Hello,

We build welding cells for makers of steel frames and vehicle seats. We need a floor-standing six-axis robot arm for MIG/MAG welding, complete with torch and wire feeder. We expect to buy about 1,500 a year. It sells in the middle of the market, so cost matters, but not ahead of uptime.

The arm must reach 1,445 mm from its vertical axis to the centre of the wrist. It carries 6 kg on the tool flange, with the centre of mass up to 75 mm ahead of the flange and 100 mm off its axis. Another 10 kg of wire-feeding gear travels with the arm. Axis speeds, from the base outward, are 240, 240, 230, 430, 430 and 630°/s. The base must cover at least 300° and the torch must turn ±180° about its mount. Repeatability should be within ±0.1 mm. Our hoist limits the dressed arm, without other payload, to 170 kg.

We weld with 1.2 mm wire at 350 A, half duty, among spatter and grinding dust. Our jigs are tight, and torch cables catch on the clamps today. That has to end. Torches also get knocked, and a knock must stop the cell. No welding current may find its way through the arm.

If the control fails at full speed, the arm itself must stop the first three axes. With the power off it must hold its position.

The bed of the cell has four M16 threads on a 300 mm square. Our cabinet feeds six servo motors with three-phase 200 V, up to 3.5 kW rated in all, and gives 24 V for brakes. Fitters must be able to change the torch cable and renew the grease in the main axes without taking a joint apart.

Regards,
Cell engineering

The designer's answer:

**Where the torch cable goes**

The jigs decide the layout. A torch cable outside the arm needs slack for the wrist's bend and for the torch's turn, and that slack is what catches on clamps. I therefore lead it from a feeder behind the elbow straight through the forearm's roll axis (J4), along the open side of the forearm, and out through the flange. This costs hollow reducers at J4 and J6, and motors that stand beside their axes.

The reach splits into a lower arm of 615 mm and a forearm of 640 mm, whose line lies 200 mm above the elbow axis. Stretched out, that gives 160 + 615 + √(640² + 200²) ≈ 1,445.5 mm. The 200 mm offset is needed because the elbow motor crosses the arm's middle plane, and the cable has to pass above it.

J4 has a 55 mm bore, lined by a sleeve of 51 mm inside diameter. A 32 mm guide tube in it keeps the torch cable apart from the wrist harness, which has (51 − 32)/2 = 9.5 mm for its 9 mm. The cable enters from the front, because its 26 mm feeder nut passes the tube's 30.8 mm mouth. At J6 it has a 35 mm bore.

The wrist hangs on the J5 reducer from one side only. A fork would be stiffer, but its second cheek would close the side along which the cable lies. The J5 and J6 motors lie across the forearm's root and drive by toothed belts. Moving them back saves only about 4 N·m at the elbow. The real gain is room, since a 96 mm motor has no place beside the cable in a wrist 116 mm across.

Left bare, the open side would let a clamp hook the cable. A removable guard of 2.5 mm aluminium sheet therefore stands on three bosses of the motor box, about 30 mm outside the cable's line. From the side it covers the first 173 mm of the open stretch, and it ends 168 mm short of the J5 axis, clear of the torch bracket when the wrist folds back. Steel would weigh three times its 0.15 kg, and J2 has nothing to spare.

J6 also needs a mitre pair and a 35:55 spur pair. The spur teeth have 0.12 mm of play on a 27.5 mm radius, and the contact tip ends 136 mm off the J6 axis. Behind the reducer that play would be 0.12 × 136/27.5 = 0.6 mm at the wire. I put the gears ahead of the 30:1 reducer, which leaves 0.02 mm.

**Six axes against their loads**

My mass budget beyond the elbow axis is 21 kg of elbow housing with its drives, 10 kg of forearm, 4 kg of wrist, 6 kg of payload and 10 kg of feeding gear, 51 kg in all.

- **J1** carries no weight. At full stretch I estimate 72 kg·m² about it. A peak of 615 N·m gives 8.5 rad/s², or half a second to full speed. A coaxial motor would block the harness, so a 750 W motor stands 90 mm off centre and drives a hollow cycloidal reducer through a 28:92 pair.
- **J2** holds (51 × 0.615 + 14 + 5) × 9.81 ≈ 494 N·m with the arm level. The 14 and 5 kg·m are the forearm group's own moment and the lower arm's. The reducer is rated at 500 N·m, and the motor gives 5.7 × 118 × 0.8 = 538 N·m. That is no real margin for a long hold. The peak is 1,250 N·m.
- **J3** holds 14 × 9.81 = 137 N·m against 238 N·m.
- **J4** holds about 20 N·m against 33 N·m: 12 from the payload, 2 from the wrist, and 6 from the forearm's off-centre mass.
- **J5** holds 59 N × 0.20 m plus 2.4 N·m for the wrist, about 14 N·m against 16 N·m.
- **J6** holds 59 × 0.1 = 5.9 N·m against 9.5 N·m.

J1 to J3 get cycloidal reducers, for their shock capacity. J4 to J6 get strain-wave units, for their bore and low play. Each reducer brings its own main bearings. The motors add up to 3.1 kW, and each has a spring brake and an absolute encoder. All gears that I make are case-hardened 16MnCr5, hobbed and ground.

**Links that a foundry can make**

At 1,500 a year, patterns and core boxes pay for themselves, while welded links would each need jigging, stress relief and the same milling. Die casting is cheaper per piece, but its steel cores can't leave a closed box. So the moving links are sand-cast A356 with 3 mm of stock on most machined faces. The base doesn't move, so its weight costs no torque, and it is cast iron.

The lower arm is a closed box, 116 × 39 mm outside and about 92 × 24 mm inside. The core leaves through three 36 mm holes under the cable cover. At J2's peak the bending stress is 1,250 N·m / 60,000 mm³ ≈ 21 MPa, where sand-cast A356-T6 endures about 60. Side loads, torsion and notches have yet to be added. Sixteen M6 screws hold it to the J2 reducer. At 16 kN each and a friction of 0.15, on a 73.5 mm radius, they slip at 2.8 kN·m. Hardened washers spread their heads on the aluminium.

The flat covers and cable brackets are laser-cut sheet, so they need no tools beyond a press form for the turret lid's dome.

**Stopping a runaway**

J1 at 240°/s carries ½ × 72 × 4.19² ≈ 630 J. A rubber stop for that won't fit under the turret, and a rigid one would break the castings. I use an 18 mm steel pin in the base that bends. Its plastic moment is 18³/6 × 750 MPa = 729 N·m, so 50° of bending takes up 636 J. The turret's stop block meets it 27 mm above its root, which limits the force to about 27 kN. A slot gives it room to lean, but if it hinges right at its root its tip touches the slot's wall at about 46°, after only 585 J, so the end of the stroke must be tested. Even the full 636 J leave nothing for the motor's spinning rotor, nor for a motor that still drives, whose 615 N·m over 0.16 rad of J1 can add about 100 J, so the pin must be thickened and the slot widened. A thicker pin loads the castings harder, and the stop block's seat in the turret already bears 27,000 N / (24 × 6 mm²) ≈ 188 MPa, so it must grow too. The block's two M6 screws and the iron round the pin must be worked out for the higher force as well. A bent pin is driven out and renewed, but only with the turret lifted off, because its disc runs 2 mm above the pin. J2 and J3 land on four polyurethane buffers, 32 mm across and 30 mm high, one for each direction.

**Current where it belongs**

The torch stands on a 3 mm laminate disc and the feeder on a 2 mm acetal plate. Laminate bushes surround their screws, and the torch's dowel is glass-epoxy. 350 A at half duty heats like 247 A, which is 5 A/mm² in the cable's 50 mm² and 3.6 A/mm² in the plain tube of the copper neck. A bought shock sensor carries the torch, and its switch opens the stop chain.

**Wires that wind**

The main harness lies as a flat spiral under the base's deck, with 1,030 mm free, and winds with J1. It rises through the reducer and crosses J2 and J3 in loose loops of about 410 mm. The wrist harness crosses J4 as a 380 mm coil round the guide tube. The feeder's control cable has its own conduit on the arm's right side, and the clamps at its loops are tilted so that these bow away from the arm.

**Building and servicing it**

The turret, J1 reducer and gear go on to the base as one unit, then the shoulder, lower arm, elbow and forearm follow. The wrist harness is drawn through J4 before the guide tube, and its coil is wound before the J4 motor blocks the way. Clamps and glands are split or open, so they close round laid cables. J1 to J4 each have a grease inlet and outlet. The torch cable comes out after taking off its guard, which three screws hold, and undoing one nut at each end and the sensor's small plug at each end.

**Check against the request**

- Reach: met, 1,445 mm.
- Payload and feeding gear: met on J3 to J6. On J2 the level hold uses practically the whole rating, so the links must be weighed and the motor's temperature tested.
- Speeds: the motors turn at 4,280 to 4,950 rpm, under their limit of 5,000. Met on J1. J2 to J5, and J6 alone, turn fast enough, but J2 needs 494 / (118 × 0.8) ≈ 5.2 N·m at 4,720 rpm to lift the level arm, so the motors' torque curves must be checked. When J5 runs against it at full speed, J6 reaches 627°/s, just short of 630; its motor pulley needs 26 teeth instead of 24, and the motor a place 2.5 mm nearer the wrist.
- Travel: met, 340° at the base and ±205° at the torch.
- Repeatability, spatter and dust: to be tested.
- Mass: 152 kg by estimate, under 170 kg; to be weighed.
- Snagging: the torch cable runs inside both roll joints, but it lies along the forearm's open side and may bow out as the wrist bends; to be tested. The guard keeps clamps at the side off its first 173 mm there, with room above and below for the bow, and ends short of the wrist's swing. The stretch ahead of the guard stays open, and so does the gap of about 100 mm between guard and forearm from below, where an upright clamp can still reach the cable. So this isn't met yet: the guard needs a floor under the cable, and the stretch ahead a cover that bends with the wrist; both must be tried in a jig. The feeder's conduit still loops outside, to about 315 mm right of centre, and jigs must keep clear of it. Can yours do so? The cell's welding cable, gas hose and wire conduit to the feeder aren't drawn, and need a guided way too.
- Knocks: a switch is provided; its trip force is to be tested.
- Welding at 350 A: not shown. The heat at the neck's screwed joints and in the enclosed cable must be worked out, then measured at half duty.
- Insulation: provided at both mounts; to be tested on each arm.
- Runaway: not met on J1, least of all if its motor still drives; to be tested on all three axes. On J2, 51 kg at about 0.89 m bring at least ½ × 51 × (0.89 × 4.19)² ≈ 355 J to a single buffer of 24 cm³, which may not stop them without damage. Each J2 stop needs a steel piece that crushes behind its buffer, sized for the weighed links, their fall, the motor's push and its rotor's spin, which may cost travel. J3's energy must be worked out likewise. J4 to J6 have no hard stops.
- Holding without power: a brake on every motor; J2's must be specified for at least 494 / 118 ≈ 4.2 N·m; to be tested on J2.
- Bed and supply: met, with 18 mm holes on the 300 mm square and 3.1 kW.
- Cable change: to be tried, because the 32 mm torch plug has to pass the 35 mm bore at J6 together with the sensor's lead.
- Greasing: met. J1's inlet lies under the turret lid, and J4's under the motor hood.
- Cost: not costed; quotes for 1,500 a year must come first.

The cables are a weak spot too. With J4 and J6 both at their ends the torch cable twists 155 + 205 = 360°, where I would like about 260°. The feeder's conduit and the harness under J1 also bend tighter than their usual limits. End-to-end strokes will shorten their lives, so I treat them as wear parts and want them life-tested. That doesn't secure your uptime: the control must keep the twist of J4 and J6 together within 260°, and the tight bends must be widened.

The thicker J1 pin with its wider slot and larger seat, the crushing stops on J2, the torch cable's floor and cover, the guided way to the feeder, J6's larger motor pulley and the wider bends are still missing from the model that follows. The arm can't be released until all of them are drawn and the stops have caught a runaway in a test.

design.py (build123d, millimetres) builds the pieces and their assembly, and ends with product, the parts list, where each made piece names the folder of its shop programs. Its other words: bodies: what moves as one, the first standing still; joins: how the copies of a body hold; joints: a tree, each at 0 in the pose drawn; couples: gears, screws, belts and cables; order: each copy with the way it comes from, and how far; show: about six seconds of the product at work; stands: false if it is held, hung or bolted down; mounted: what a wall, door or bench holds; part_of: the larger machine; yearly: how many are made in a year; spec: the ratings, loads, sizes and flows of such a product; drives: what moves each axis; tools: tool points with their payload; harnesses: wires and cables with their ends, holds and runs, cut to length; tolerances: datums, sizes and fits that matter, by piece. Part 1 of 5:

FILE: design.py
"""Six-axis arc welding robot, 6 kg at 1445 mm, with the torch cable through forearm and wrist."""

import math
from collections import defaultdict, namedtuple
from functools import cache

from build123d import *


# ---------------------------------------------------------------- axes and pose
SHOULDER = (160, 430)  # J2 ahead of J1 and above the floor
ARM_LENGTH, ELBOW_OFFSET, FOREARM_LENGTH, WRIST_LENGTH = 615, 200, 640, 100
LEAN, RISE, DIP = 28, 33, 68  # lower arm behind upright, forearm above level, torch below level
HEAD, ELBOW, WRIST = (0, ARM_LENGTH), (0, -ELBOW_OFFSET), (FOREARM_LENGTH, 0)  # J3 on the arm, J3 on the elbow housing, J5 on the forearm

# ---------------------------------------------------------------- shop sizes
STOCK, LEAD_IN, SLIP, SHEET = 3, 0.5, 0.04, 2.5  # on machined faces; chamfer of fits; off a pilot; covers and brackets
O_RING_ROOM, GASKET, GASKET_ROOM = 1.6, 1, 0.8  # 2 mm cord and 1 mm rubber, both squeezed by a fifth
FOAM, FOAM_ROOM = 3, 2  # on a face as cast
PRESSURE_RING, HARD_WASHER = 3, 2  # hardened steel between the reducers' screws and the aluminium
CLINCH_HOLE, BUSH_HOLE, BUSH_COLLAR = 6.4, 7, 1.5  # for M5 self-clinching nuts; for the insulating bushes
Thread = namedtuple("Thread", "pitch clear head socket sink")  # ISO 261, ISO 273 medium, ISO 4762
METRIC = {3: Thread(0.5, 3.4, 5.5, 2.5, 6.5), 4: Thread(0.7, 4.5, 7, 3, 8), 5: Thread(0.8, 5.5, 8.5, 4, 10), 6: Thread(1, 6.6, 10, 5, 11),
          8: Thread(1.25, 9, 13, 6, 15), 10: Thread(1.5, 11, 16, 8, 18), 12: Thread(1.75, 13.5, 18, 10, 20), 16: Thread(2, 18, 24, 14, 34)}

# ---------------------------------------------------------------- motors and gearing
Motor = namedtuple("Motor", "side flat length flange spigot pilot pcd screw shaft shoulder reach key end_screw")
J1_MOTOR = Motor(110, 74, 116, 13, 95, 3, 130, 8, 22, 19, 33, 6, 6)
J2_MOTOR = Motor(130, 84, 190, 12, 110, 3, 145, 8, 22, 6, 38, 6, 6)
J3_MOTOR = Motor(100, 68, 168, 10, 95, 3, 115, 6, 16, 6, 46, 5, 5)
J4_MOTOR = Motor(60, 40, 84, 6, 50, 3, 70, 4, 11, 9, 20, 4, 4)
J5_MOTOR = J6_MOTOR = Motor(40, 26, 96, 5, 30, 2, 46, 3, 8, 5.5, 17, 2, 0)
Gear = namedtuple("Gear", "module teeth z0 z1")
J1_PINION, J1_GEAR = Gear(1.5, 28, 19, 34), Gear(1.5, 92, 123, 135)
J4_PINION, J4_GEAR = Gear(1.25, 37, 9, 21), Gear(1.25, 83, 158, 166)
J6_PINION, J6_GEAR = Gear(1, 35, 45.5, 54.5), Gear(1, 55, 46, 54)
BACKLASH, MITRE_TEETH = 0.06, 20
JOURNAL, BEARING_SEAT, J1_JOURNAL = 8.004, 16, 60.012  # 8 k5 and 16 H7 for the 688 bearings, 60 k6 for the 6812: only the turning ring is tight
KEY, KEY_LENGTH, KEY_SEAT, KEY_WAY = 2, 6, 1.2, 1  # DIN 6885 A 2 x 2 x 6, with its depths in shaft and hub
J1_RATIO, J2_RATIO, J3_RATIO, J4_RATIO, J5_RATIO, J6_RATIO = 32.54, 119, 126, 30, 50, 30  # of the bought reducers
BELT_PITCH, BELT_WIDTH, MOTOR_TEETH, WRIST_TEETH = 5, 9, 18, 24  # HTD 5M
J1_MOTOR_AT = (-J1_GEAR.module * (J1_PINION.teeth + J1_GEAR.teeth) / 2, 0)
J4_MOTOR_AT = (J4_GEAR.module * (J4_PINION.teeth + J4_GEAR.teeth) / 2, 0)
MITRE_Y = -J6_GEAR.module * (J6_PINION.teeth + J6_GEAR.teeth) / 2
J5_MOTOR_AT, J6_MOTOR_AT, POST_PITCH = (388, 72), (288, 76), 58

# ---------------------------------------------------------------- faces of the links, each in its link's frame
ANCHOR, FOOT_TOP, DRUM_D, DRUM_TOP = 150, 22, 310, 135
FLOOR_SEAT, TUNNEL_FLOOR, DECK_UNDER, DECK = 8, 12, 40, 58
BOX_REAR, BOX_HALF, BOX_TOP, TOWER_TOP, BOARD_Z = -298, 110, 126, 155, 130
J1_FACE, J1_MOTOR_FACE, TURRET_FLOOR = 108, 156, 159
DISC_D, DISC_UNDER, DISC_TOP, TURRET_TOP, TURRET_SIDE, STOP_SEAT = 372, 150, 172, 274, -192, 156
STOP_PIN_AT, STOP_PIN_D, STOP_PIN_FOOT, STOP_PIN_ROOT = (-169, 0), 18, 70, 110
STOP_PIN_TOP, STOP_PIN_SWING = DISC_UNDER - 2, 33  # its room to either side
J2_BOSS, J2_CARRIER, J2_MOTOR_FACE, J2_CASE = -80, -52, -20, -100
ARM_RING, ARM_WEB, ARM_OUTER, ARM_INNER, ARM_FRONT, ARM_REAR = -123, -129, -178, -90, 13, -103
BUFFER_X, BUFFER_Y, BUFFER_Z = 34, -106, (180, 486)
REAR_BUFFERS = [(-95, 150), (-113, 523)]  # x and z of their seats
J3_CASE, J3_BOSS, J3_CARRIER, J3_MOTOR_FACE = -88, -67, -50, -10
J2_RING_SEAT, J3_RING_SEAT, J2_WASHER_SEAT = J2_CARRIER + 15, J3_CARRIER + 13, J2_CASE - 14
ELBOW_LEFT, ELBOW_SIDE, ELBOW_SHELF, HOOD_TOP = -5, -162, -125, 146
J4_MOTOR_FACE, J4_SEAL, J4_CASE, J4_FACE, FOREARM_ROOT, FOREARM_BOLT_FACE, FOREARM_BOLT_SEAT = 146, 150, 182, 218, 232, 245, 246
J4_BORE, J4_SLEEVE_D, J4_SLEEVE_BORE, J4_COLLAR = 55, 54, 51, 66
GUIDE_D, GUIDE_WALL, GUIDE_REAR, GUIDE_FRONT, MOUTH_D, MOUTH_SEAT_D, MOUTH_SEAT = 32, 0.5, 60, 279, 54, 42, 10  # the torch cable's own tube through J4
BELT_RIM, J5_WALL, J5_CASE, J5_FACE, J5_MOTOR_FACE, J6_MOTOR_FACE = -125, -108, -98, -72, -108, -122
WRIST_SIDE, WRIST_FLOOR, WRIST_CAP, WRIST_REAR, WRIST_SEAM, WRIST_FRONT, J6_CASE_TOP, J6_FACE = -79, -60, -32, 35, 44, 68, 88, 91
CROSS_BEARINGS, PINION_BEARINGS, MITRE_BACK, MITRE_SCREW = (-125, -69), (31, 56.5), 19, 15.5
RING_X, RING_FRONT, SENSOR_REAR, SENSOR_FOOT, BRACKET_TOP, BRACKET_UNDER = 103, 111, 174, -42, -62, -72
PLUG_REAR, SENSOR_STUD, SENSOR_FRONT = 114, 148, 332
NECK_D, JACKET_D, NECK_START, NECK_CORNER, NECK_RADIUS, NECK_ANGLE, NECK_END = 13, 16, 292, 395, 130, 45, 65
TRUNK_D, CONDUIT_D, J2_LEAD_D, J3_LEAD_D, WRIST_BUNDLE_D = 19.5, 37, 10, 8, 9
GLAND_HOLE, GLAND_WALL, GLAND_RECESS, GROMMET_HOLE, J3_LEAD_AT = 46, 9, 52, 26, (10, -58)
COIL_FRONT, COIL_REAR, COIL_START, COIL_END, COIL_RADIUS, TUBE_TIE = 116, 80, 205, 810, 33, 138  # the wrist harness round the guide tube
COIL_WALL, TIE_BAR_AT, TIE_BAR_LENGTH = -54, (COIL_REAR, 39), 45
HOSE_D, HOSE_RISE = 23.1, 14  # corrugated conduit NW 17
CLAMP_PITCH, CLAMP_RISE, FEEDER_CABLE_D, CHAFE_TUBE_D = 42, 13, 16, 18


# ---------------------------------------------------------------- sketching
def way(side):
    return Vector(*[(side[-1] == axis) * (-1 if side[0] == "-" else 1) for axis in "XYZ"])


def level(side, value):
    """The plane square to an axis. Its coordinates are the other two, in the order x, y, z."""
    plane = {"X": Plane.YZ, "Y": Plane.XZ, "Z": Plane.XY}[side[-1]]
    return Plane(way(side[-1]) * value, plane.x_dir, plane.z_dir)


def on(side, value, at=(0, 0)):
    """A place on that plane with its z toward the side."""
    plane = level(side, value)
    return Plane(plane.from_local_coords(at), plane.x_dir, way(side)).location


def polar(radius, angle, at=(0, 0)):
    return at[0] + radius * math.cos(math.radians(angle)), at[1] + radius * math.sin(math.radians(angle))


def ring(pcd, count, start=0, at=(0, 0)):
    return [polar(pcd / 2, start + 360 * k / count, at) for k in range(count)]


def grid(across, along):
    return [(a, b) for a in across for b in along]


def circle(d, at=(0, 0)):
    """An outline is a belt laid anticlockwise round circles (a, b, radius); a negative radius is a hollow."""
    return [(*at, d / 2)]


def corners(*points):
    """The outline through anticlockwise corners (a, b, radius)."""
    outline = []
    for before, (a, b, radius), after in zip(points[-1:] + points[:-1], points, points[1:] + points[:1]):
        back, ahead = ((Vector(p[:2]) - Vector(a, b)).normalized() for p in (before, after))
        centre = Vector(a, b) + (back + ahead) * (radius / back.cross(ahead).length)
        outline.append((centre.X, centre.Y, math.copysign(radius, ahead.cross(back).Z)))
    return outline


def oblong(a0, a1, b0, b1, radius):
    return corners((a0, b0, radius), (a1, b0, radius), (a1, b1, radius), (a0, b1, radius))


def inset(outline, by):
    return [(a, b, radius - by) for a, b, radius in outline]


def sketch(outline, side="Z", value=0):
    pairs = zip(outline, outline[1:] + outline[:1])
    with BuildSketch(level(side, value)) as face:
        if len(outline) == 1:
            with Locations(outline[0][:2]):
                Circle(outline[0][2])
        else:
            leave = [math.degrees(math.atan2(q[1] - p[1], q[0] - p[0]) - math.acos((p[2] - q[2]) / math.dist(p[:2], q[:2]))) for p, q in pairs]
            with BuildLine():
                for k, (*centre, radius) in enumerate(outline):
                    Line(polar(outline[k - 1][2], leave[k - 1], outline[k - 1]), polar(radius, leave[k - 1], centre))
                    if radius:
                        turn = (leave[k] - leave[k - 1]) % math.copysign(360, radius)
                        ThreePointArc(*[polar(radius, leave[k - 1] + turn * share, centre) for share in (0, 0.5, 1)])
            make_face()
    return face.sketch.face()


def slab(axis, start, end, outline, draft=0, edge=0, heel=0):
    """An outline extruded along an axis, drafted toward its end; edge rounds the end, heel the start."""
    with BuildPart() as body:
        if draft:
            loft([sketch(outline, axis, start), sketch(inset(outline, abs(end - start) * math.tan(math.radians(draft))), axis, end)], ruled=True)
        else:
            extrude(sketch(outline, axis, start), abs(end - start), dir=way(axis[-1]) * (end - start))
        for value, radius in ((end, edge), (start, heel)):
            if radius:
                fillet([e for e in body.edges() if abs((e @ 0.5).dot(way(axis[-1])) - value) < 0.001], radius)
    return body.part


def pad(*sizes, **more):
    add(slab(*sizes, **more))


def hollow(*sizes, **more):
    add(slab(*sizes, **more), mode=Mode.SUBTRACT)


def blend(body, radius, near=None):
    """Fillets the inside corner near a point, or all that the last feature left."""
    faces, valleys = body.faces(), [body.edges().sort_by_distance(near)[0]] if near else []
    for edge in [] if near else body.edges(Select.NEW):
        normals = [face.normal_at(edge @ 0.5) for face in faces if any(edge.is_same(e) for e in face.edges())]
        if len(normals) == 2 and normals[0].dot(normals[1]) < 0.97 and body.part.is_inside(edge @ 0.5 + (normals[0] - normals[1]) * 0.2):
            valleys.append(edge)
    fillet(valleys, radius)


def lathe(outer, inner=(), start=0, chamfer=0.3):
    """The half section (radius, z) of a round piece from steps (diameter, up to z), or (diameter, up to z, end diameter) for a taper."""
    def side(steps):
        points, z = [], start
        for d, top, *taper in steps:
            points, z = points + [(d / 2, z), ((taper or [d])[0] / 2, top)], top
        return list(dict.fromkeys(points))

    points, section = side(outer) + side(inner or [(0, outer[-1][1])])[::-1], []
    for before, here, after in zip(points[-1:] + points[:-1], points, points[1:] + points[:1]):
        back, ahead = Vector(before) - Vector(here), Vector(after) - Vector(here)
        broken = chamfer and here[0] and ahead.cross(back).Z > 0 and not back.dot(ahead) and min(back.length, ahead.length) > 2 * chamfer
        section += [tuple(Vector(here) + v.normalized() * chamfer)[:2] for v in (back, ahead)] if broken else [here]
    return section


def turn(section, mode=Mode.ADD):
    revolve(sketch([(r, z, 0) for r, z in section], "Y"), Axis.Z, mode=mode)


# ---------------------------------------------------------------- machined features; side is where the tool comes from
Pocket = namedtuple("Pocket", "name side top floor outline fit island", defaults=(False, 0))
Holes = namedtuple("Holes", "name side top spots d depth kind fine frame", defaults=(0, Location()))  # kind: drill, blind, flat, pin, ream, tap or tap through


def faced(name, side, value, outline, height=STOCK + 1):
    return Pocket(name, side, value + height * sum(way(side)), value, outline)


def tapped(name, side, top, spots, size, depth, through=False):
    return Holes(name, side, top, spots, size, depth, "tap through" if through else "tap")


def reamed(name, side, top, spots, d, depth):
    return Holes(name, side, top, spots, d, depth, "ream")


def zero_pin(axis, side, top, at, depth, d=6):
    """To master an axis, a gauge is screwed to two M4 holes of one link, and its pin enters this reamed hole of the next."""
    return Holes(axis + " zero pin", side, top, [at], d, depth, "pin")


def cleared(name, side, top, spots, size, depth):
    return Holes(name, side, top, spots, METRIC[size].clear, depth, "drill")


def sunk(name, side, top, seat, spots, size, grip, d=0):
    return [Holes(name, side, top, spots, d or METRIC[size].sink, abs(top - seat), "flat"), cleared(name, side, seat, spots, size, grip)]


def groove(side, face, bore, at=(0, 0)):
    return Pocket("O-ring groove", side, face, face - O_RING_ROOM * sum(way(side)), circle(bore + 4.8, at), False, bore - 0.8)


def motor_seat(name, side, face, motor, at):
    """The spigot's bore; its floor carries an O-ring under the spigot's end."""
    return Pocket(name, side, face, face - (motor.pilot + O_RING_ROOM) * sum(way(side)), circle(motor.spigot, at), True)


def plug_seats(side, top, spots, depth=10, through=False):
    """For taper plugs DIN 906 M10 x 1, which wedge tight in their thread."""
    return tapped("grease plug", side, top, spots, 10, depth, through)._replace(fine=1)


def grease_port(side, top, at, depth, frame=Location()):
    return [cut._replace(frame=frame) for cut in (plug_seats(side, top, [at]), Holes("grease way", side, top, [at], 5, depth, "drill"))]


def wrist_port(side, top, at, depth, frame=Location()):
    """For an M6 set screw with sealant, in whose place the nipple goes."""
    return [cut._replace(frame=frame) for cut in (tapped("grease plug", side, top, [at], 6, 8), Holes("grease way", side, top, [at], 3, depth, "drill"))]


def key_outline(z=0):
    return [(0, z + end * (KEY_LENGTH - KEY) / 2, KEY / 2) for end in (-1, 1)]


def key_seat(shaft, z):
    return Pocket("key seat", "+X", shaft / 2, shaft / 2 - KEY_SEAT, key_outline(z))


def pitch_of(holes):
    return holes.fine or METRIC[holes.d].pitch


def pilot(holes):
    """Diameter and depth of the drill, which a tap or reamer may follow."""
    if holes.kind in ("drill", "blind", "flat"):
        return holes.d, holes.depth
    if holes.kind in ("pin", "ream"):
        return holes.d - 0.2, holes.depth + (holes.kind == "ream")
    pitch = pitch_of(holes)
    return round(holes.d - pitch + 0.01, 1), holes.depth + 2 * pitch * (holes.kind == "tap")


def cutter(cut):
    with BuildPart() as tool:
        if isinstance(cut, Pocket):
            if cut.fit and not cut.island:
                depth, d = abs(cut.top - cut.floor), 2 * cut.outline[0][2]
                turn(lathe([(d, -LEAD_IN), (d, 0, d + 2 * LEAD_IN)], start=-depth, chamfer=0))
                return [on(cut.side, cut.top, cut.outline[0][:2]) * tool.part]
            pad(cut.side, cut.floor, cut.top, cut.outline)
            if cut.island:
                hollow(cut.side, cut.floor, cut.top, circle(cut.island, cut.outline[0][:2]))
            return [tool.part]
        steps, start = [(cut.d, 0)], -cut.depth
        if cut.kind in ("blind", "pin", "tap", "ream"):
            d, depth = pilot(cut)
            steps, start = [(0, -depth, d), (d, -cut.depth), *steps], -depth - d / 2 * math.tan(math.radians(31 if cut.kind == "pin" else 20))
        turn(list(dict.fromkeys(lathe(steps, start=start, chamfer=0))))
    return [cut.frame * on(cut.side, cut.top, at) * tool.part for at in cut.spots]


def machine(cuts):
    for side in dict.fromkeys(cut.side for cut in cuts):
        add([tool for cut in cuts if cut.side == side for tool in cutter(cut)], mode=Mode.SUBTRACT)


def finished(blank, cuts):
    with BuildPart() as piece:
        add(blank)
        machine(cuts)
    return piece.part


def turned(section, cuts=()):
    with BuildPart() as piece:
        turn(section)
        machine(cuts)
    return piece.part


def motor_screws(motor, at=(0, 0)):
    return ring(motor.pcd, 4, 45, at)


# ---------------------------------------------------------------- hole patterns and outlines that two pieces share
ANCHORS = grid((-ANCHOR, ANCHOR), (-ANCHOR, ANCHOR))
FLOOR_SCREWS, SLEEVE_SCREWS, J1_MOUTH_SCREWS = ring(226, 6, 30), ring(72, 3), ring(72, 3, 60)
J1_CARRIER_SCREWS, J1_CASE_SCREWS, J1_GEAR_SCREWS, J1_DOWEL = ring(125, 12, 15), ring(204, 8, 22.5), ring(78, 6), ring(125, 1)
J2_CARRIER_SCREWS, J2_DOWEL, J2_CASE_DOWEL = ring(86, 9), ring(86, 1, 180), ring(150, 1, 140)
J2_CASE_SCREWS = [polar(73.5, -73 + 11 * k) for k in (-10, -9, -8, -7, -6, -4, -2, 0, 2, 4, 6, 7, 8, 9, 10)] + [polar(73.5, 180 - 73)]
J3_CARRIER_SCREWS, J3_CASE_SCREWS, J3_DOWEL = ring(70, 9), ring(123, 12, 15), ring(70, 1, 180)
J4_CASE_SCREWS, J4_OUTPUT_SCREWS, J4_GEAR_SCREWS, J4_DOWEL = ring(130, 6, 30), ring(92, 8, 22.5), ring(70, 6), ring(92, 1)
J5_CASE_SCREWS, J5_OUTPUT_SCREWS = ring(71, 6, 30), ring(46, 6, 30)
J6_PCD, TOOL_PCD = 103, 76
J6_CASE_SCREWS, J6_FLANGE_SCREWS, J6_DOWEL, J6_ZERO = ring(J6_PCD, 6, 30), ring(58, 6), ring(58, 1, 90), ring(J6_PCD, 1)
HEAD_SCREWS, HEAD_DOWELS = [polar(J6_PCD / 2, a) for a in (60, 120, 240, 300)], ring(84, 2, 90)
CAP_SCREWS = [polar(35, a) for a in (75, 145, 215, 285)]
TOOL_SCREWS, BRACKET_SCREWS, SENSOR_SCREWS = ring(TOOL_PCD, 4, 45), grid((-7, 7), (-33,)), grid((193, 215), (-7, 7))
TOOL_PILOT, TOOL_DOWEL, BRACKET_DOWELS, SENSOR_DOWELS = 44, ring(TOOL_PCD, 1), grid((0,), (-38.5, -27.5)), grid((187, 221), (0,))
PANEL_SCREWS, TOWER_SCREWS = grid((-92, 28, 92), (14, 112)), grid((-288, -221), (-61, 61))
BOARD_AT, BOARD_SCREWS = (-254, -10), grid((-20, 20), (-37, 37))
LID_SCREWS = [(-152, -100), (-175, -30), (-167, 72), (-80, 148), (55, 140), (62, 60), (62, -58), (-50, -128)]
SIDE_SCREWS, BREATHER_AT = [(-68, 262), (-16, 289), (101, 228), (-68, 192), (20, 186)], (0, 272)
ARM_COVER_SCREWS = [(-5, 163), (-5, 318), (-5, 471), (-93, 487), (-93, 312), (-93, 150)]
ELBOW_COVER_SCREWS = [(184, 60), (182, -56), (104, -36), (112, 12)]
HOOD_SCREWS, SHELF_SCREWS = [(44, -100), (44, 44), (110, 66), (84, -138)], grid((-14, 26), (-36,))
FEEDER_SCREWS = grid((-190, -90), (0, 40))
FOREARM_BOLTS, FOREARM_REAR_BOLTS, STRIP_SCREWS = [(-69, -69), (69, -69), (69, 32)], [(-42, 100), (4, 100)], grid((239,), (-50, 4))
BOLT_PAD_D = 21
CABLE_GUARD_SEAT, CABLE_GUARD_SCREWS = 40, [(300, 58), (405, 58), (352, 88)]  # on the left of the forearm's motor box
FOREARM_DOWELS = [(-19, 100), (19, -70)]
BELT_COVER_SCREWS = [(247, 28), (378, 17), (513, -13), (680, -8), (552, 64), (422, 103), (247, 110)]
BELT_NOTCHES = [[(*at, 5.5), (*polar(14, angle, at), 8)] for at, angle in zip(BELT_COVER_SCREWS, (225, 258, 258, 350, 76, 76, 135))]

PANEL_SOCKETS, HOUSING_SCREWS = grid((-2, 58), (63,)), grid((-16, 16), (-41.5, 41.5))  # bulkhead housing size 10 B, upright
PANEL_M23, TURRET_M23, M23_SCREWS = (-64, 63), (-132, 232), ring(32, 4, 45)  # M23 square flange
SOCKET_WALL, SOCKET_PLATE_SCREWS, J2_MARK, J3_MARK = -110, grid((-143, -121), (200, 264)), (158, 330), 77
CHANNEL_X, CHANNEL_Y, CHANNEL_CLAMPS, CHANNEL_PITCH = -49, -151, (220, 380), 58
BOX_SKIN, ARM_CORE_HOLES, CORE_HOLE_D = 7, grid((CHANNEL_X,), (230, 350, 470)), 36  # of the arm's torsion box
POST_SCREWS, POST_CLAMP_Z, FOREARM_CLIP = grid((46,), (-14, 14)), {"Harness post": 33, "Turret post": 63}, (336, 32)
BOX_WALL, BOX_FLOOR = -158, 8
# Each grease room has an inlet, and an outlet beyond its gears
J1_PORT, J2_PORT, J3_PORT, J4_PORT = ("+Z", TURRET_FLOOR, (38, 50)), ("-X", 67, (-29.5, SHOULDER[1])), ("-X", -72, (-24, ELBOW[1])), ("+Y", 117, (162, 0))
J1_OUTLET, J1_GUTTER, J4_OUTLET, J4_OUTLET_TURN = ("+Y", 154, (0, 49)), 47, ("+Z", 85, (163, 0)), Rot(25, 0, 0)
MITRE_PORT, MITRE_PORT_TURNS = ("-X", -44, (-52, 0)), [Rot(0, angle, 0) for angle in (60, -90)]
SPUR_PORT, SPUR_PORT_TURNS = ("+Y", 58, (50, 0)), [Rot(angle, 0, 0) for angle in (0, -105)]
EARTH_HOLES, BOX_ROOM = grid((-262,), (55, 87)), 99
STOP_SCREWS, HEAD_FOOT_SCREWS = grid((164,), (-8, 8)), grid((-73.5,), (-7, 7))

STOP_BLOCK = oblong(156, 180, -17, 17, 4)
STOP_PIN_ROOM = oblong(STOP_PIN_AT[0] - 14, STOP_PIN_AT[0] + 14, -STOP_PIN_SWING, STOP_PIN_SWING, 11)
PANEL_WINDOW = oblong(-84, 84, 22, 104, 10)
TOWER_WINDOW = corners((-288, -52, 5), (-279, -62, 5), (-230, -62, 5), (-220, -52, 5), (-220, 52, 5), (-230, 62, 5), (-279, 62, 5), (-288, 52, 5))
LID = corners((-182, -66, 60), (-162, -109, 11), (-96, -109, 6), (-74, -142, 8), (-34, -142, 6), (-34, -68, 6), (70, -68, 8), (70, 148, 12), (56, 169, 40),
              (-92, 165, 89), (-182, 66, 79))
SIDE_BOX = corners((-78, 180, 12), (60, 175, 30), (120, 236, 24), (110, 268, 14), (50, 300, 14), (-26, 300, 12), (-32, 272, 3), (-78, 272, 12))
ARM = [(0, 0, 66), (ARM_FRONT + 160, 200, -160), (ARM_FRONT + 60, 490, -60), (*HEAD, 61), (ARM_REAR + 140, 490, 140), (ARM_REAR + 16, 52, 16)]
ELBOW_BOX = corners((95, -36, 20), (104, -80, 12), (150, -118, 12), (190, -112, 26), (194, 70, 12), (158, 72, 14), (110, 42, 16))
LID_WINDOW = corners((-168, -56, 20), (-146, -92, 10), (-64, -92, 10), (-56, -62, 6), (54, -50, 12), (54, 122, 30), (20, 142, 30), (-78, 138, 50),
                     (-168, 56, 20))
SIDE_WINDOW = corners((-60, 196, 10), (56, 194, 22), (104, 246, 12), (101, 263, 6), (48, 292, 7), (-6, 292, 6), (-12, 252, 6), (-60, 252, 8))
ELBOW_WINDOW = corners((112, -36, 8), (112, -76, 6), (153, -110, 6), (182, -104, 18), (173, -56, 20), (186, 0, 20), (176, 58, 8), (156, 63, 8), (128, 38, 8),
                       (124, 14, 8))
HOOD_NOTCH = [(-10, J3_LEAD_AT[1], 12), (*J3_LEAD_AT, 11)]
HOOD = corners((54, -128, 12), (176, -128, 12), (193, -95, 12), (193, 56, 12), (54, 56, 12))
ROLL_FLANGE = corners((-82, -82, 13), (82, -82, 13), (82, 45, 20), (26, 116, 16), (-60, 116, 16), (-70, 16, 10), (-114, 16, 4), (-114, -58, 4), (-82, -58, 8))
BEAM = [(252, 33, 12), (318, -39, -60), (*WRIST, 47), (385, 38, 80), (252, 106, 12)]


def shifted(spots, by):
    return [(a + by[0], b + by[1]) for a, b in spots]


def posts(at):
    return shifted(grid((0,), (-POST_PITCH / 2, POST_PITCH / 2)), at)


# ---------------------------------------------------------------- castings
@cache
def base_casting():
    foot = [(50, 110, 4), (110, 50, 4), (183, 134, 6), (183, 158, 6), (158, 183, 6), (134, 183, 6)]
    with BuildPart() as body:
        pad("Z", -STOCK, DRUM_TOP + STOCK, circle(DRUM_D), draft=1.2)
        pad("Z", -STOCK, BOX_TOP, oblong(BOX_REAR - STOCK - 3, -60, -BOX_HALF, BOX_HALF, 14), draft=1.2, edge=8)
        blend(body, 8)
        pad("Z", -STOCK, FOOT_TOP - 4, circle(DRUM_D + 18), draft=8, edge=4)  # skirt
        blend(body, 2.5)
        with PolarLocations(0, 4):
            add(slab("Z", -STOCK, FOOT_TOP + 2, corners(*foot), draft=3, edge=2))
        pad("Z", 110, TOWER_TOP + STOCK, oblong(BOX_REAR + 2, -213, -69, 69, 9), draft=1.2)  # battery box
        blend(body, 3)
        hollow("X", BOX_REAR - 10, BOX_REAR, oblong(-125, 125, -15, 140, 0))  # face of the connector plate
        # rooms
        hollow("Z", DRUM_TOP + STOCK, 12, circle(284), draft=1, edge=6)
        pad("Z", 10, DECK + 3, circle(244), draft=2, edge=5)
        pad("Z", 10, 50, oblong(-146, -90, -52, 52, 4), draft=2, edge=3)
        pad("Z", 10, DECK + 2, oblong(-11, 11, 100, 147, 2), draft=2, edge=3)  # rib of the grease outlet
        hollow("Z", -STOCK, DECK_UNDER, circle(212), draft=2, edge=6)
        hollow("X", BOX_REAR - 10, BOX_WALL, PANEL_WINDOW, edge=6)
        hollow("X", BOX_REAR + 12, BOX_WALL, oblong(-BOX_ROOM, BOX_ROOM, BOX_FLOOR, 116, 10), edge=6, heel=4)
        corner = slab("Z", BOX_FLOOR + 4, 110, corners((BOX_WALL - 8, 24, 3), (-116, BOX_ROOM - 1, 5), (BOX_WALL - 8, BOX_ROOM - 1, 3)), edge=2.5, heel=2.5)
        add([corner, corner.mirror(Plane.XZ)], mode=Mode.SUBTRACT)  # the corners between box and drum are cored out to an even wall
        pad("Z", BOX_TOP - 4, STOP_PIN_FOOT, [(*STOP_PIN_AT, 22), (BOX_WALL + 3, -30, 2), (BOX_WALL + 3, 30, 2)])  # boss of the J1 stop pin
        pad("Z", BOX_TOP - 4, STOP_PIN_ROOT - 6, oblong(STOP_PIN_AT[0] - 23, BOX_WALL + 14, -STOP_PIN_SWING - 7, STOP_PIN_SWING + 7, 12))
        hollow("X", -170, -80, oblong(-28, 28, TUNNEL_FLOOR, DECK_UNDER - 1, 8))  # the trunk's tunnel, with a rounded mouth
        blend(body, 2.5, (-106, 0, TUNNEL_FLOOR))
        hollow("Z", TOWER_TOP + STOCK, 122, TOWER_WINDOW, draft=1, edge=3)
        for at in shifted(BOARD_SCREWS, BOARD_AT):
            pad("Z", 118, BOARD_Z + 2, circle(9, at), draft=3)
        hollow("Z", 110, 125, circle(22, (BOARD_AT[0], 46)))
    return body.part


BASE_CUTS = [
    faced("foot", "-Z", 0, oblong(-310, 200, -200, 200, 45)),
    Pocket("floor plate seat", "-Z", 0, FLOOR_SEAT, circle(238)),
    Pocket("sleeve seat", "-Z", DECK_UNDER - 1, DECK_UNDER + 8, circle(86)),
    Pocket("O-ring seat", "-Z", DECK_UNDER + 8, DECK_UNDER + 8 + O_RING_ROOM, circle(57.4)),
    Pocket("sleeve bore", "-Z", DECK_UNDER + 8 + O_RING_ROOM, DECK + 4, circle(52), True),
    *sunk("J1 carrier", "-Z", DECK_UNDER - 1, DECK - 9, J1_CARRIER_SCREWS, 8, 13),
    tapped("sleeve", "-Z", DECK_UNDER + 8, SLEEVE_SCREWS, 4, 7.2),
    tapped("floor plate", "-Z", FLOOR_SEAT, FLOOR_SCREWS, 4, 10),
    faced("drum rim", "+Z", DRUM_TOP, circle(DRUM_D)),
    faced("battery box rim", "+Z", TOWER_TOP, oblong(-305, -200, -82, 82, 26)),
    Pocket("J1 carrier seat", "+Z", DECK + 3, DECK, circle(150), True),
    Pocket("grease gutter", "+Z", DECK, DECK - 2, circle(2 * J1_GUTTER + 7), False, 2 * J1_GUTTER - 7),
    Holes("J1 dowel", "+Z", DECK, J1_DOWEL, 8, 9, "ream"),
    Pocket("room for the stop pin to bend", "+Z", DRUM_TOP, STOP_PIN_ROOT, STOP_PIN_ROOM),
    reamed("stop pin", "+Z", STOP_PIN_ROOT, [STOP_PIN_AT], STOP_PIN_D, STOP_PIN_ROOT - STOP_PIN_FOOT + 1),
    *sunk("anchor", "+Z", FOOT_TOP + 2, FOOT_TOP, ANCHORS, 16, FOOT_TOP),
    Pocket("locating face", "-Z", -STOCK, FOOT_TOP - 3, oblong(DRUM_D / 2 + 4, DRUM_D / 2 + 27, -55, 55, 11)),
    Holes("board posts", "+Z", BOARD_Z + 3, shifted(BOARD_SCREWS, BOARD_AT), 11, 3, "flat"),
    tapped("board", "+Z", BOARD_Z, shifted(BOARD_SCREWS, BOARD_AT), 3, 8),
    tapped("battery lid", "+Z", TOWER_TOP, TOWER_SCREWS, 4, 10),
]
BASE_DRAINS = Holes("grease drains", "+Z", DECK + 3, ring(184, 8, 22.5), 8, 22, "drill")
BASE_TAPS = [tapped("connector plate", "-X", BOX_REAR, PANEL_SCREWS, 4, 8.5), tapped("earth lug", "-Y", -BOX_HALF, EARTH_HOLES, 5, 11, True),
             tapped("harness post", "-X", BOX_WALL, [(y, BOX_FLOOR + x) for x, y in POST_SCREWS], 5, 11),
             Holes("grease outlet", "+Z", DECK, [(0, J1_GUTTER + 2)], 6, 7, "blind"),
             plug_seats(*J1_OUTLET[:2], J1_OUTLET[2:]), Holes("grease way", *J1_OUTLET[:2], J1_OUTLET[2:], 8, J1_OUTLET[1] - J1_GUTTER - 1, "blind"),
             zero_pin("J1", "+Y", DRUM_D / 2 - 2, (0, 122), 6)]


def make_base():
    return finished(base_casting(), [BASE_DRAINS, *BASE_CUTS, *BASE_TAPS])


# Sections of the turret's column: height, rear, front, left side at the front, left side at the rear
COLUMN = [(160, 70, 168, 26, 158), (178, 70, 168, 26, 157.5), (218, 70, 168, 26, 156), (262, 70, 171, 27, 152), (295, 73, 184, 34, 122), (328, 82, 210, 38, 84),
          (360, 88, 231, 24, 44), (395, 84, 243, 4, 8), (430, 80, 246, -12, -10)]
COLUMN_ROOM = [(166, 82, 159, 22, 100), (256, 82, 159, 22, 100), (295, 83, 174, 28, 96), (328, 92, 198, 28, 66)]


def column(rows, right, radius):
    """It sweeps forward to the shoulder and down to the left rim."""
    return [sketch(corners((x0, right, 5), (x1, right, 7), (x1, y1, radius), (x0, y0, 5)), "Z", z) for z, x0, x1, y1, y0 in rows]


def shoulder_boss():
    """Its rim slants, and cradles the J2 motor from below."""
    with BuildPart() as body:
        pad("Y", J2_BOSS - STOCK, 60, circle(186, SHOULDER))
        split(bisect_by=Plane((SHOULDER[0], 2, SHOULDER[1]), z_dir=(0, -1, -0.17)))
        fillet(body.edges().filter_by(GeomType.ELLIPSE), 5)
    return body.part


# The web that leads the pull in the column's rear corner into the side box
COLUMN_WEB = corners((-10, 280, 5), (100, 280, 5), (100, 368, 5), (55, 312, 80), (-10, 292, 5))
# The pier that takes the rear J2 buffer's blow from the roof of the side box down to the disc
STOP_PIER = corners((-4, 152, 4), (36, 152, 4), (23, 176, 12), (23, 256, 16), (48, 297, 4), (-20, 297, 4), (-20, 258, 4), (5, 258, 8), (5, 176, 12))
CONDUIT_WELL = Plane((80, -156, 284), (0, 1, 0), (0.47, 0, 0.88)).location  # in the roof of the turret's side box
CONDUIT_MOUTH = CONDUIT_WELL * Pos(0, 0, -6) * Rot(0, -15, 0)  # it leans outward, so that the slack bows clear of the arm's hub
ELBOW_MOUTH = Plane((127, -134, -99), (0, 1, 0), (-0.64, 0, -0.77)).location
J2_GROMMET = Plane((141, 69.5, 285), (0, 0, 1), (0.68, 0.73, 0)).location  # in the column's left wall


@cache
def turret_casting():
    with BuildPart() as body:
        pad("Z", DISC_UNDER, DISC_TOP, circle(DISC_D), draft=2, edge=4, heel=2)
        pad("Z", DRUM_TOP + 2, DISC_UNDER + 1, circle(DRUM_D - 6))  # neck
        pad("Z", DRUM_TOP + 3, J1_FACE - STOCK, [(0, 0, 116), (*J1_MOTOR_AT, 37)], draft=2)  # hub
        blend(body, 4)
        pad("Z", DISC_UNDER + 4, TURRET_TOP, corners((-183, -66, 60), (-163, -110, 12), (-100, -110, 10), (-72, -152, 10), (20, -150, 60), (100, -70, 10),
                                                     (100, 100, 20), (58, 170, 50), (-92, 166, 90), (-183, 66, 80)))
        blend(body, 6, (100, 14, DISC_TOP))
        pad("Y", TURRET_SIDE - STOCK, -72, SIDE_BOX, edge=2.5)
        loft(column(COLUMN, J2_BOSS + 2, 26))
        blend(body, 6, (121, 90, DISC_TOP))
        add(shoulder_boss())
        blend(body, 10)
        pad("Y", -72, J2_BOSS + 2, COLUMN_WEB, edge=2.5, heel=2.5)
        pad("Y", J2_BOSS + 1, -44, corners((140, 500, 4), (214, 490, 4), (200, 527, 5), (150, 530, 5)), edge=3)  # pad of the zero mark
        blend(body, 2.5)
        pad("Y", -70, -130, corners((126, 230, 16), (168, 232, 4), (150, 275, 4), (126, 270, 10)), draft=1, edge=2.5)  # J2 stop lug
        blend(body, 6)
        pad("Y", -70, -122, oblong(100, 140, 250, 267, 4), edge=3)
        pad("Y", -70, J2_BOSS - 1, [(*J2_MARK, 6), (J2_MARK[0], J2_MARK[1] + 10, 7)], edge=1)  # lug of the zero plate
        # rooms
        hollow("Z", TURRET_TOP - 16, TURRET_FLOOR, corners((-175, -62, 54), (-157, -102, 8), (-60, -102, 8), (-50, -64, 8), (92, -64, 8), (92, 97, 14),
                                                           (53, 162, 44), (-88, 158, 82), (-175, 63, 72)), edge=4, heel=4)
        hollow("Z", TURRET_TOP - 20, TURRET_TOP + 5, LID_WINDOW)
        loft(column(COLUMN_ROOM, J2_BOSS + 11, 18), ruled=True, mode=Mode.SUBTRACT)
        hollow("Y", TURRET_SIDE - 5, -82, SIDE_WINDOW, edge=4)
        hollow("Y", -100, -50, oblong(-72, 66, 198, 250, 10))
        hollow("Z", 212, TURRET_FLOOR + 3, corners((-68, -50, 6), (-58, -136, 10), (2, -136, 20), (62, -80, 10), (62, -50, 6)), edge=4)
        pad("Y", -74, -128, STOP_PIER, edge=3)
        add(CONDUIT_WELL * slab("Z", -3, -23, circle(GLAND_RECESS + 10) + circle(GLAND_RECESS + 10, (6, 0)), edge=2))
        add(CONDUIT_MOUTH * turned(lathe([(GLAND_RECESS, -GLAND_WALL), (GLAND_HOLE, 0), (GLAND_RECESS - 2, 16)], start=-26, chamfer=0)), mode=Mode.SUBTRACT)
        hollow("Y", J2_MOTOR_FACE + STOCK, 120, circle(170, SHOULDER))
        hollow("Y", J2_BOSS - 5, J2_CARRIER - 7, circle(132, SHOULDER))
        hollow("Y", 0, J2_RING_SEAT + STOCK, circle(98, SHOULDER))
        hollow("Y", -90, 0, circle(42, SHOULDER))
        hollow("Z", J1_FACE - STOCK, J1_FACE + 10, circle(176), draft=2)
        hollow("Z", J1_FACE - STOCK, 134.5, circle(144), draft=2)
        hollow("Z", J1_FACE - STOCK, TURRET_FLOOR, circle(50))
        with Locations(J2_GROMMET):
            Cylinder(GROMMET_HOLE / 2, 42, mode=Mode.SUBTRACT)
    return body.part


J1_SEAT, J2_SEAT = motor_seat("J1 motor seat", "+Z", J1_MOTOR_FACE, J1_MOTOR, J1_MOTOR_AT), motor_seat("J2 motor seat", "+Y", J2_MOTOR_FACE, J2_MOTOR, SHOULDER)
TURRET_CUTS = [
    faced("J1 case face", "-Z", J1_FACE, circle(284)),
    Pocket("J1 case seat", "-Z", J1_FACE, J1_FACE + 13, circle(182), True),
    Pocket("gear room", "-Z", J1_FACE + 13, 136.5, circle(150)),
    Pocket("gear bearing seat", "-Z", 136.5, 148, circle(78), True),
    Pocket("relief of the inner ring", "-Z", 148, 149, circle(73)),
    Pocket("seal seat", "-Z", 149, J1_MOTOR_FACE, circle(62), True),
    Pocket("shoulder of the seal", "-Z", J1_MOTOR_FACE, TURRET_FLOOR + 1, circle(55)),
    tapped("J1 case", "-Z", J1_FACE, J1_CASE_SCREWS, 10, 21),
    Pocket("stop block seat", "-Z", DISC_UNDER - 1, STOP_SEAT, inset(STOP_BLOCK, -0.03)),  # its walls take the blow
    tapped("stop block", "-Z", STOP_SEAT, STOP_SCREWS, 6, 15),
    faced("J1 motor face", "+Z", J1_MOTOR_FACE, oblong(J1_MOTOR_AT[0] - 58, J1_MOTOR_AT[0] + 56, -58, 58, 18)),
    J1_SEAT,
    Pocket("pinion room", "+Z", J1_SEAT.floor, 112, circle(56, J1_MOTOR_AT)),
    tapped("J1 motor", "+Z", J1_MOTOR_FACE, motor_screws(J1_MOTOR, J1_MOTOR_AT), 8, 14),
    faced("J2 boss", "-Y", J2_BOSS, circle(190, SHOULDER)),
    Pocket("J2 case room", "-Y", J2_BOSS, J2_CARRIER - 4, circle(138, SHOULDER)),
    Pocket("J2 carrier seat", "-Y", J2_CARRIER - 4, J2_CARRIER, circle(118, SHOULDER), True),
    Holes("J2 dowel", "-Y", J2_CARRIER, shifted(J2_DOWEL, SHOULDER), 8, 9, "ream"),
    faced("side cover face", "-Y", TURRET_SIDE + GASKET_ROOM, oblong(-95, 135, 160, 315, 26)),
    tapped("side cover", "-Y", TURRET_SIDE + GASKET_ROOM, SIDE_SCREWS, 5, 12),
    Holes("feeder socket", "-Y", SOCKET_WALL, [TURRET_M23], 20, 9, "drill"),
    faced("J2 motor face", "+Y", J2_MOTOR_FACE, circle(168, SHOULDER)),
    J2_SEAT,
    Pocket("screw room", "+Y", J2_SEAT.floor, J2_RING_SEAT, circle(104, SHOULDER)),
    cleared("J2 carrier", "+Y", J2_RING_SEAT, shifted(J2_CARRIER_SCREWS, SHOULDER), 10, J2_RING_SEAT - J2_CARRIER),
    tapped("J2 motor", "+Y", J2_MOTOR_FACE, motor_screws(J2_MOTOR, SHOULDER), 8, 15),
]
TURRET_TAPS = [tapped("lid", "+Z", TURRET_TOP, LID_SCREWS, 5, 12), tapped("harness post", "+Z", TURRET_FLOOR, POST_SCREWS, 5, 11),
               *grease_port(*J1_PORT, 22.5), *grease_port(*J2_PORT, 43),
               tapped("socket plate", "-Y", SOCKET_WALL, SOCKET_PLATE_SCREWS[::2], 4, 8, True),
               tapped("socket plate", "-Y", SOCKET_WALL, SOCKET_PLATE_SCREWS[1::2], 4, 9),
               Holes("tips of the socket's screws", "-Y", SOCKET_WALL, shifted(M23_SCREWS, TURRET_M23), 4, 9, "drill"),
               tapped("zero plate", "-Y", J2_BOSS - 1, [J2_MARK], 4, 6), zero_pin("J2", "-Y", J2_BOSS + 1, (194, 521), 8),
               tapped("J1 zero gauge", "+Y", DISC_D / 2, grid((-8, 8), ((DISC_UNDER + DISC_TOP) / 2,)), 4, 9)]


def make_turret():
    return finished(turret_casting(), TURRET_CUTS + TURRET_TAPS)


CHANNEL_SCREWS = grid((CHANNEL_X - CHANNEL_PITCH / 2, CHANNEL_X + CHANNEL_PITCH / 2), CHANNEL_CLAMPS)


def arm_walls():
    """The two walls of the cable channel, which run out toward both hubs."""
    ramp = corners((-110, -90, 1), (-110, 700, 1), (-132, 700, 1), (-132, 585, 80), (ARM_OUTER - 2, 505, 40), (ARM_OUTER - 2, 134, 60), (-134, -10, 150),
                   (-134, -90, 1))
    with BuildPart() as body:
        pad("Y", ARM_RING, ARM_OUTER - 5, ARM, draft=1.5)
        add(slab("X", -150, 150, ramp), mode=Mode.INTERSECT)
        fillet([e for e in body.edges() if max((e @ 0).Y, (e @ 1).Y) < ARM_RING - 1 and not (e.geom_type == GeomType.LINE and abs((e % 0).X) > 0.99)], 4)
        hollow("X", -150, -48, corners((-190, -90, 1), (-131, -90, 1), (-131, 92, 40), (-190, 138, 1)))  # the rear wall clears the conduit
        hollow("Y", ARM_OUTER - 6, ARM_WEB, [(-6, -6, 50), (147, 196, -160), (57, 496, -70), (-3, ARM_LENGTH + 3, 50), (35, 494, 120), (15, 158, 100)],
               draft=2, edge=5)
    return body.part


def arm_room(reach=ARM_WEB - 1):
    """The inside of the closed box that carries the arm's torsion, with the holes of its core prints under the cover"""
    rear, front = ARM_REAR + 11, ARM_FRONT - 13
    with BuildPart() as room:
        pad("Y", ARM_WEB + 8, ARM_INNER - BOX_SKIN, corners((rear + 14, 104, 12), (front, 104, 12), (front, 524, 12), (rear + 6, 524, 12), (rear, 490, 12),
                                                            (rear, 215, 12), (rear + 14, 185, 12)), edge=5, heel=5)
        for at in ARM_CORE_HOLES:
            pad("Y", ARM_WEB + 9, reach, circle(CORE_HOLE_D, at), draft=2)
    return room.part


@cache
def lower_arm_casting():
    with BuildPart() as body:
        pad("Y", ARM_RING, ARM_INNER, ARM, draft=2, edge=8)
        pad("Y", ARM_RING, J2_BOSS + 1, circle(174), draft=1.5)
        blend(body, 6)
        pad("Y", J3_CASE - 19, J3_BOSS + 1, circle(147, HEAD), draft=1.2, heel=3)
        blend(body, 6)
        pad("Y", J3_CASE - 12, J3_BOSS - 4, corners((60, 584, 3), (J3_MARK, 592, 3), (J3_MARK, 636, 3), (60, 644, 3)), draft=1.5)  # pad of the zero mark
        pad("Y", ARM_INNER - 9, ARM_INNER + 6, oblong(-14, 10, 432, 468, 9), draft=6, edge=4)
        for z in BUFFER_Z:
            pad("Y", ARM_RING, ARM_INNER + 2, corners((0, z - 32, 4), (BUFFER_X + 3, z - 18, 5), (BUFFER_X + 3, z + 18, 5), (0, z + 32, 4)), draft=1.5,
                edge=2.5)
        for x, z in REAR_BUFFERS:
            pad("Y", ARM_RING, ARM_INNER + 2, corners((-80, z + 30, 4), (x - 3, z + 18, 5), (x - 3, z - 18, 5), (-80, z - 30, 4)), draft=1.5, edge=2.5)
        add(arm_walls())
        for a, b in (((3, -33), (9, 6)), ((6, ARM_LENGTH - 42), (6, ARM_LENGTH - 15))):  # pads of the grease plugs
            pad("Y", ARM_WEB + 1, ARM_WEB - 3, [(*a, 12), (*b, 12)], draft=20)
        for x, z in CHANNEL_SCREWS:
            pad("Y", ARM_WEB + 1, CHANNEL_Y, [(x, z, 7), (x + math.copysign(9, x - CHANNEL_X), z, 8)], draft=2)
        add(arm_room(), mode=Mode.SUBTRACT)
        hollow("Y", J2_BOSS + 2, -117, circle(116), draft=2)
        hollow("Y", J2_BOSS + 2, J2_CASE + STOCK, circle(158), draft=2)
        hollow("Y", J3_BOSS + 2, -119, circle(102, HEAD), draft=1.5, edge=3)
        hollow("Y", J3_BOSS + 2, J3_CASE + STOCK, circle(129, HEAD), draft=2)
    return body.part

ARM_PLUGS = [(3, -33), (6, ARM_LENGTH - 42)]
LOWER_ARM_CUTS = [
    faced("cover face", "-Y", ARM_OUTER, oblong(-125, 35, 110, 525, 26), 2),
    tapped("cover", "-Y", ARM_OUTER, ARM_COVER_SCREWS, 5, 12),
    *sunk("J2 case", "-Y", -154, J2_WASHER_SEAT, J2_CASE_SCREWS, 6, 18, 12.5),
    Holes("clamp seats", "-Y", ARM_OUTER, CHANNEL_SCREWS, 15, CHANNEL_Y + 2 - ARM_OUTER, "flat"),
    tapped("conduit clamps", "-Y", CHANNEL_Y + 2, CHANNEL_SCREWS, 5, 11),
    plug_seats("-Y", ARM_WEB - 3, ARM_PLUGS, 16, True),
    faced("J2 rim", "+Y", J2_BOSS - 2, circle(180)),
    Pocket("J2 case face", "+Y", J2_BOSS - 2, J2_CASE, circle(166)),
    Pocket("J2 case seat", "+Y", J2_CASE, J2_CASE - 11, circle(130), True),
    Pocket("J2 grease room", "+Y", J2_CASE - 11, -120, circle(122)),
    reamed("J2 case dowel", "+Y", J2_CASE, J2_CASE_DOWEL, 8, 9),
    Pocket("flat of the zero mark", "+Y", J2_BOSS - 2, J2_CASE, oblong(85, 108, -30, 30, 11)),
    faced("J3 rim", "+Y", J3_BOSS - 2, circle(154, HEAD)),
    Pocket("J3 case face", "+Y", J3_BOSS - 2, J3_CASE, circle(134, HEAD)),
    Pocket("J3 case seat", "+Y", J3_CASE, J3_CASE - 19, circle(106, HEAD), True),
    tapped("J3 case", "+Y", J3_CASE, shifted(J3_CASE_SCREWS, HEAD), 5, 13),
    *[Pocket("buffer seat", "+Y", ARM_INNER + 3, ARM_RING - 1, oblong(BUFFER_X, BUFFER_X + 23, z - 31, z + 31, 11)) for z in BUFFER_Z],
    *[Pocket("rear buffer seat", "+Y", ARM_INNER + 3, ARM_RING - 1, oblong(x - 23, x, z - 31, z + 31, 11)) for x, z in REAR_BUFFERS],
]
LOWER_ARM_TAPS = [tapped("buffers", "+X", BUFFER_X, grid((BUFFER_Y,), BUFFER_Z), 8, 17),
                  *[tapped("rear buffer", "-X", x, [(BUFFER_Y, z)], 8, 17, x > ARM_REAR) for x, z in REAR_BUFFERS],
                  tapped("J2 zero gauge", "+X", 87, grid((-116, -106), (0,)), 4, 8)._replace(frame=Rot(0, -52, 0)),
                  zero_pin("J3", "+X", J3_MARK, (-94, ARM_LENGTH), 8)]


def make_lower_arm():
    return finished(lower_arm_casting(), LOWER_ARM_CUTS + LOWER_ARM_TAPS)


J4_ROOM_D, J4_ROOM_FLOOR = 110, J4_GEAR.z0 - 1  # the motor's blind holes end behind this floor


@cache
def elbow_housing_casting():
    web = [(*ELBOW, 71), (178, -112, 24), (180, 48, 22), (112, 62, 14), (46, 46, 12), (24, -112, -10), (-24, -132, 10)]
    with BuildPart() as body:
        pad("X", 92, J4_FACE + 1, circle(170), heel=14)
        hollow("X", 80, J4_MOTOR_FACE - STOCK, oblong(ELBOW_LEFT + STOCK, 100, -100, 100, 0))
        pad("Y", ELBOW_LEFT + STOCK, -65, [(*ELBOW, 72), (178, -112, 25), (150, -40, 40), (78, -110, -12), (-24, -132, 10)], edge=5)
        blend(body, 6)
        loft([sketch(ELBOW_BOX, "Y", ELBOW_SIDE - STOCK), sketch([(x + 17 * (x > 160), z, r) for x, z, r in ELBOW_BOX], "Y", -52)], ruled=True)
        blend(body, 10, (204, -85, -7))
        blend(body, 3, (101, -84, -6))
        pad("Y", ELBOW_LEFT + STOCK, -18, web, edge=3)  # flange of the motor hood
        pad("Y", J3_BOSS - STOCK, -30, circle(140, ELBOW))
        pad("Y", -60, -69, corners((52, -190, 5), (76, -190, 5), (88, -162, 8), (72, -140, 8), (44, -150, 5)), edge=2)  # pad of the zero mark
        pad("X", GUIDE_REAR, GUIDE_REAR + MOUTH_SEAT, circle(62))  # boss of the guide tube
        pad("Y", -10, COIL_WALL - 7, oblong(GUIDE_REAR + 3, 112, -51, 57, 10), edge=8)  # case of the harness coil
        pad("Y", COIL_WALL, COIL_WALL - 15, circle(14, TIE_BAR_AT), edge=3)
        pad("X", J4_MOTOR_FACE - STOCK, J4_CASE, [(*J4_MOTOR_AT, 42), (30, 0, 46)], edge=4)  # pinion case
        blend(body, 6)
        pad("Y", -86, -109, corners((100, -141, 4), (168, -141, 40), (194, -98, 4), (116, -82, 4)), edge=3, heel=3)  # J3 stop lug
        hollow("Y", -66, -24, corners((94, -179, 4), (123, -179, 4), (142, -162, 4), (152, -126, 4), (94, -112, 4)), draft=2)
        hollow("Y", -66, -24, corners((73, -223, 3), (115, -187, 3), (79, -187, 3)), draft=2)
        # rooms
        hollow("Y", ELBOW_SIDE - 5, -88, ELBOW_WINDOW, edge=4)
        hollow("Y", -120, 10, corners((108, -52, 8), (138, -52, 8), (138, 30, 8), (118, 30, 8)))
        hollow("Y", -92, -67, corners((122, -76, 5), (154, -108, 6), (180, -103, 12), (174, -66, 6)), edge=4)
        hollow("Y", 0, -57, corners((160, -124, 6), (190, -124, 12), (194, -88, 6), (104, -82, 6), (104, -103, 6), (152, -114, 6)), edge=4)
        hollow("Y", 0, -54, [(58, -137, 12), (80, -170, 9)], draft=2, edge=4)
        hollow("X", 100, J4_MOTOR_FACE - STOCK, corners((20, -72, 9), (20, 50, 9), (-58, 50, 16), (-80, -4, 50), (-46, -68, 50)), heel=8, edge=3)
        hollow("Y", 10, COIL_WALL, oblong(GUIDE_REAR + MOUTH_SEAT, 118, -44, 49, 5), edge=4)
        hollow("X", 20, 110, circle(MOUTH_SEAT_D - 2 * STOCK))
        hollow("X", 20, GUIDE_REAR, circle(MOUTH_D + 2))
        with Locations(ELBOW_MOUTH):
            Cylinder(GLAND_HOLE / 2, 26, mode=Mode.SUBTRACT)
        hollow("X", J4_FACE + 2, J4_CASE + STOCK, circle(140))
        hollow("X", J4_FACE + 2, J4_ROOM_FLOOR + STOCK, circle(J4_ROOM_D - 2 * STOCK))
        hollow("X", J4_FACE + 2, 120, circle(J4_SLEEVE_D - STOCK))
        hollow("Y", J3_BOSS - 5, J3_CARRIER - 7, circle(106, ELBOW))
        hollow("Y", 0, J3_RING_SEAT + STOCK, circle(80, ELBOW))
        hollow("Y", -80, 0, circle(34, ELBOW))
    return body.part


J3_SEAT = motor_seat("J3 motor seat", "+Y", J3_MOTOR_FACE, J3_MOTOR, ELBOW)
ELBOW_HOUSING_CUTS = [
    faced("J3 boss", "-Y", J3_BOSS, circle(142, ELBOW)),
    Pocket("J3 case room", "-Y", J3_BOSS, J3_CARRIER - 4, circle(112, ELBOW)),
    Pocket("J3 carrier seat", "-Y", J3_CARRIER - 4, J3_CARRIER, circle(94, ELBOW), True),
    Holes("J3 dowel", "-Y", J3_CARRIER, shifted(J3_DOWEL, ELBOW), 8, 9, "ream"),
    faced("side cover face", "-Y", ELBOW_SIDE + GASKET_ROOM, oblong(80, 210, -135, 90, 26)),
    tapped("side cover", "-Y", ELBOW_SIDE + GASKET_ROOM, ELBOW_COVER_SCREWS, 5, 12),
    tapped("J3 zero gauge", "-Y", -69, [(71, -151), (79, -164)], 4, 8),
    faced("J3 motor face", "+Y", J3_MOTOR_FACE, circle(132, ELBOW), 9),
    J3_SEAT,
    Pocket("screw room", "+Y", J3_SEAT.floor, J3_RING_SEAT, circle(86, ELBOW)),
    cleared("J3 carrier", "+Y", J3_RING_SEAT, shifted(J3_CARRIER_SCREWS, ELBOW), 8, J3_RING_SEAT - J3_CARRIER),
    tapped("J3 motor", "+Y", J3_MOTOR_FACE, motor_screws(J3_MOTOR, ELBOW), 6, 12),
    tapped("motor hood", "+Y", ELBOW_LEFT + STOCK, HOOD_SCREWS, 5, 11),
    faced("J4 rim", "+X", J4_FACE - 2, circle(178)),
    Pocket("J4 case face", "+X", J4_FACE - 2, J4_CASE, circle(146)),
    Pocket("J4 case seat", "+X", J4_CASE, J4_CASE - 13, circle(116), True),
    Pocket("gear room", "+X", J4_CASE - 13, J4_ROOM_FLOOR, circle(J4_ROOM_D)),
    Pocket("seal seat", "+X", J4_ROOM_FLOOR, J4_SEAL, circle(J4_COLLAR), True),
    Pocket("shoulder of the seal", "+X", J4_SEAL, J4_MOTOR_FACE - STOCK - 1, circle(J4_SLEEVE_D + 3)),
    tapped("J4 case", "+X", J4_CASE, J4_CASE_SCREWS, 6, 11),
    faced("J4 motor face", "-X", J4_MOTOR_FACE, oblong(J4_MOTOR_AT[0] - 34, J4_MOTOR_AT[0] + 55, -50, 50, 11)),
    Pocket("J4 motor seat", "-X", J4_MOTOR_FACE, J4_MOTOR_FACE + 30, circle(J4_MOTOR.spigot, J4_MOTOR_AT), True),
    groove("-X", J4_MOTOR_FACE, 54, J4_MOTOR_AT),
    *grease_port(*J3_PORT, 31),
    *grease_port(*J4_PORT, 19),
    tapped("J4 motor", "-X", J4_MOTOR_FACE, motor_screws(J4_MOTOR, J4_MOTOR_AT), 4, 7.2),
    Pocket("seat of the guide mouth", "-X", GUIDE_REAR, GUIDE_REAR + MOUTH_SEAT + 1, circle(MOUTH_SEAT_D), True),
    Pocket("feeder shelf", "-Y", J3_BOSS, -20, oblong(-50, 52, ELBOW_SHELF, ELBOW_SHELF + 23, 11)),
    tapped("feeder bracket", "+Z", ELBOW_SHELF, SHELF_SCREWS, 8, 16),
]
ELBOW_HOUSING_PINS = [zero_pin("J4", "-Z", -85, (J4_FACE - 9, 0), 7)._replace(frame=Rot(-17, 0, 0)), *grease_port(*J4_OUTLET, 31, J4_OUTLET_TURN),
                      tapped("tie bar", "+Y", COIL_WALL, [TIE_BAR_AT], 5, 10)]


def make_elbow_housing():
    return finished(elbow_housing_casting(), ELBOW_HOUSING_CUTS + ELBOW_HOUSING_PINS)


def trough():
    """The root's collar round the torch cable, cut away toward the left."""
    with BuildPart() as body:
        pad("X", FOREARM_ROOT + 4, 400, corners((-62, -58, 34), (58, -58, 34), (58, 22, 24), (10, 60, 10), (-62, 60, 10)))
        add(slab("Z", -80, 80, corners((230, -80, 1), (392, -80, 1), (330, -44, 60), (258, 40, 40), (252, 80, 1), (230, 80, 1))), mode=Mode.INTERSECT)
    return body.part
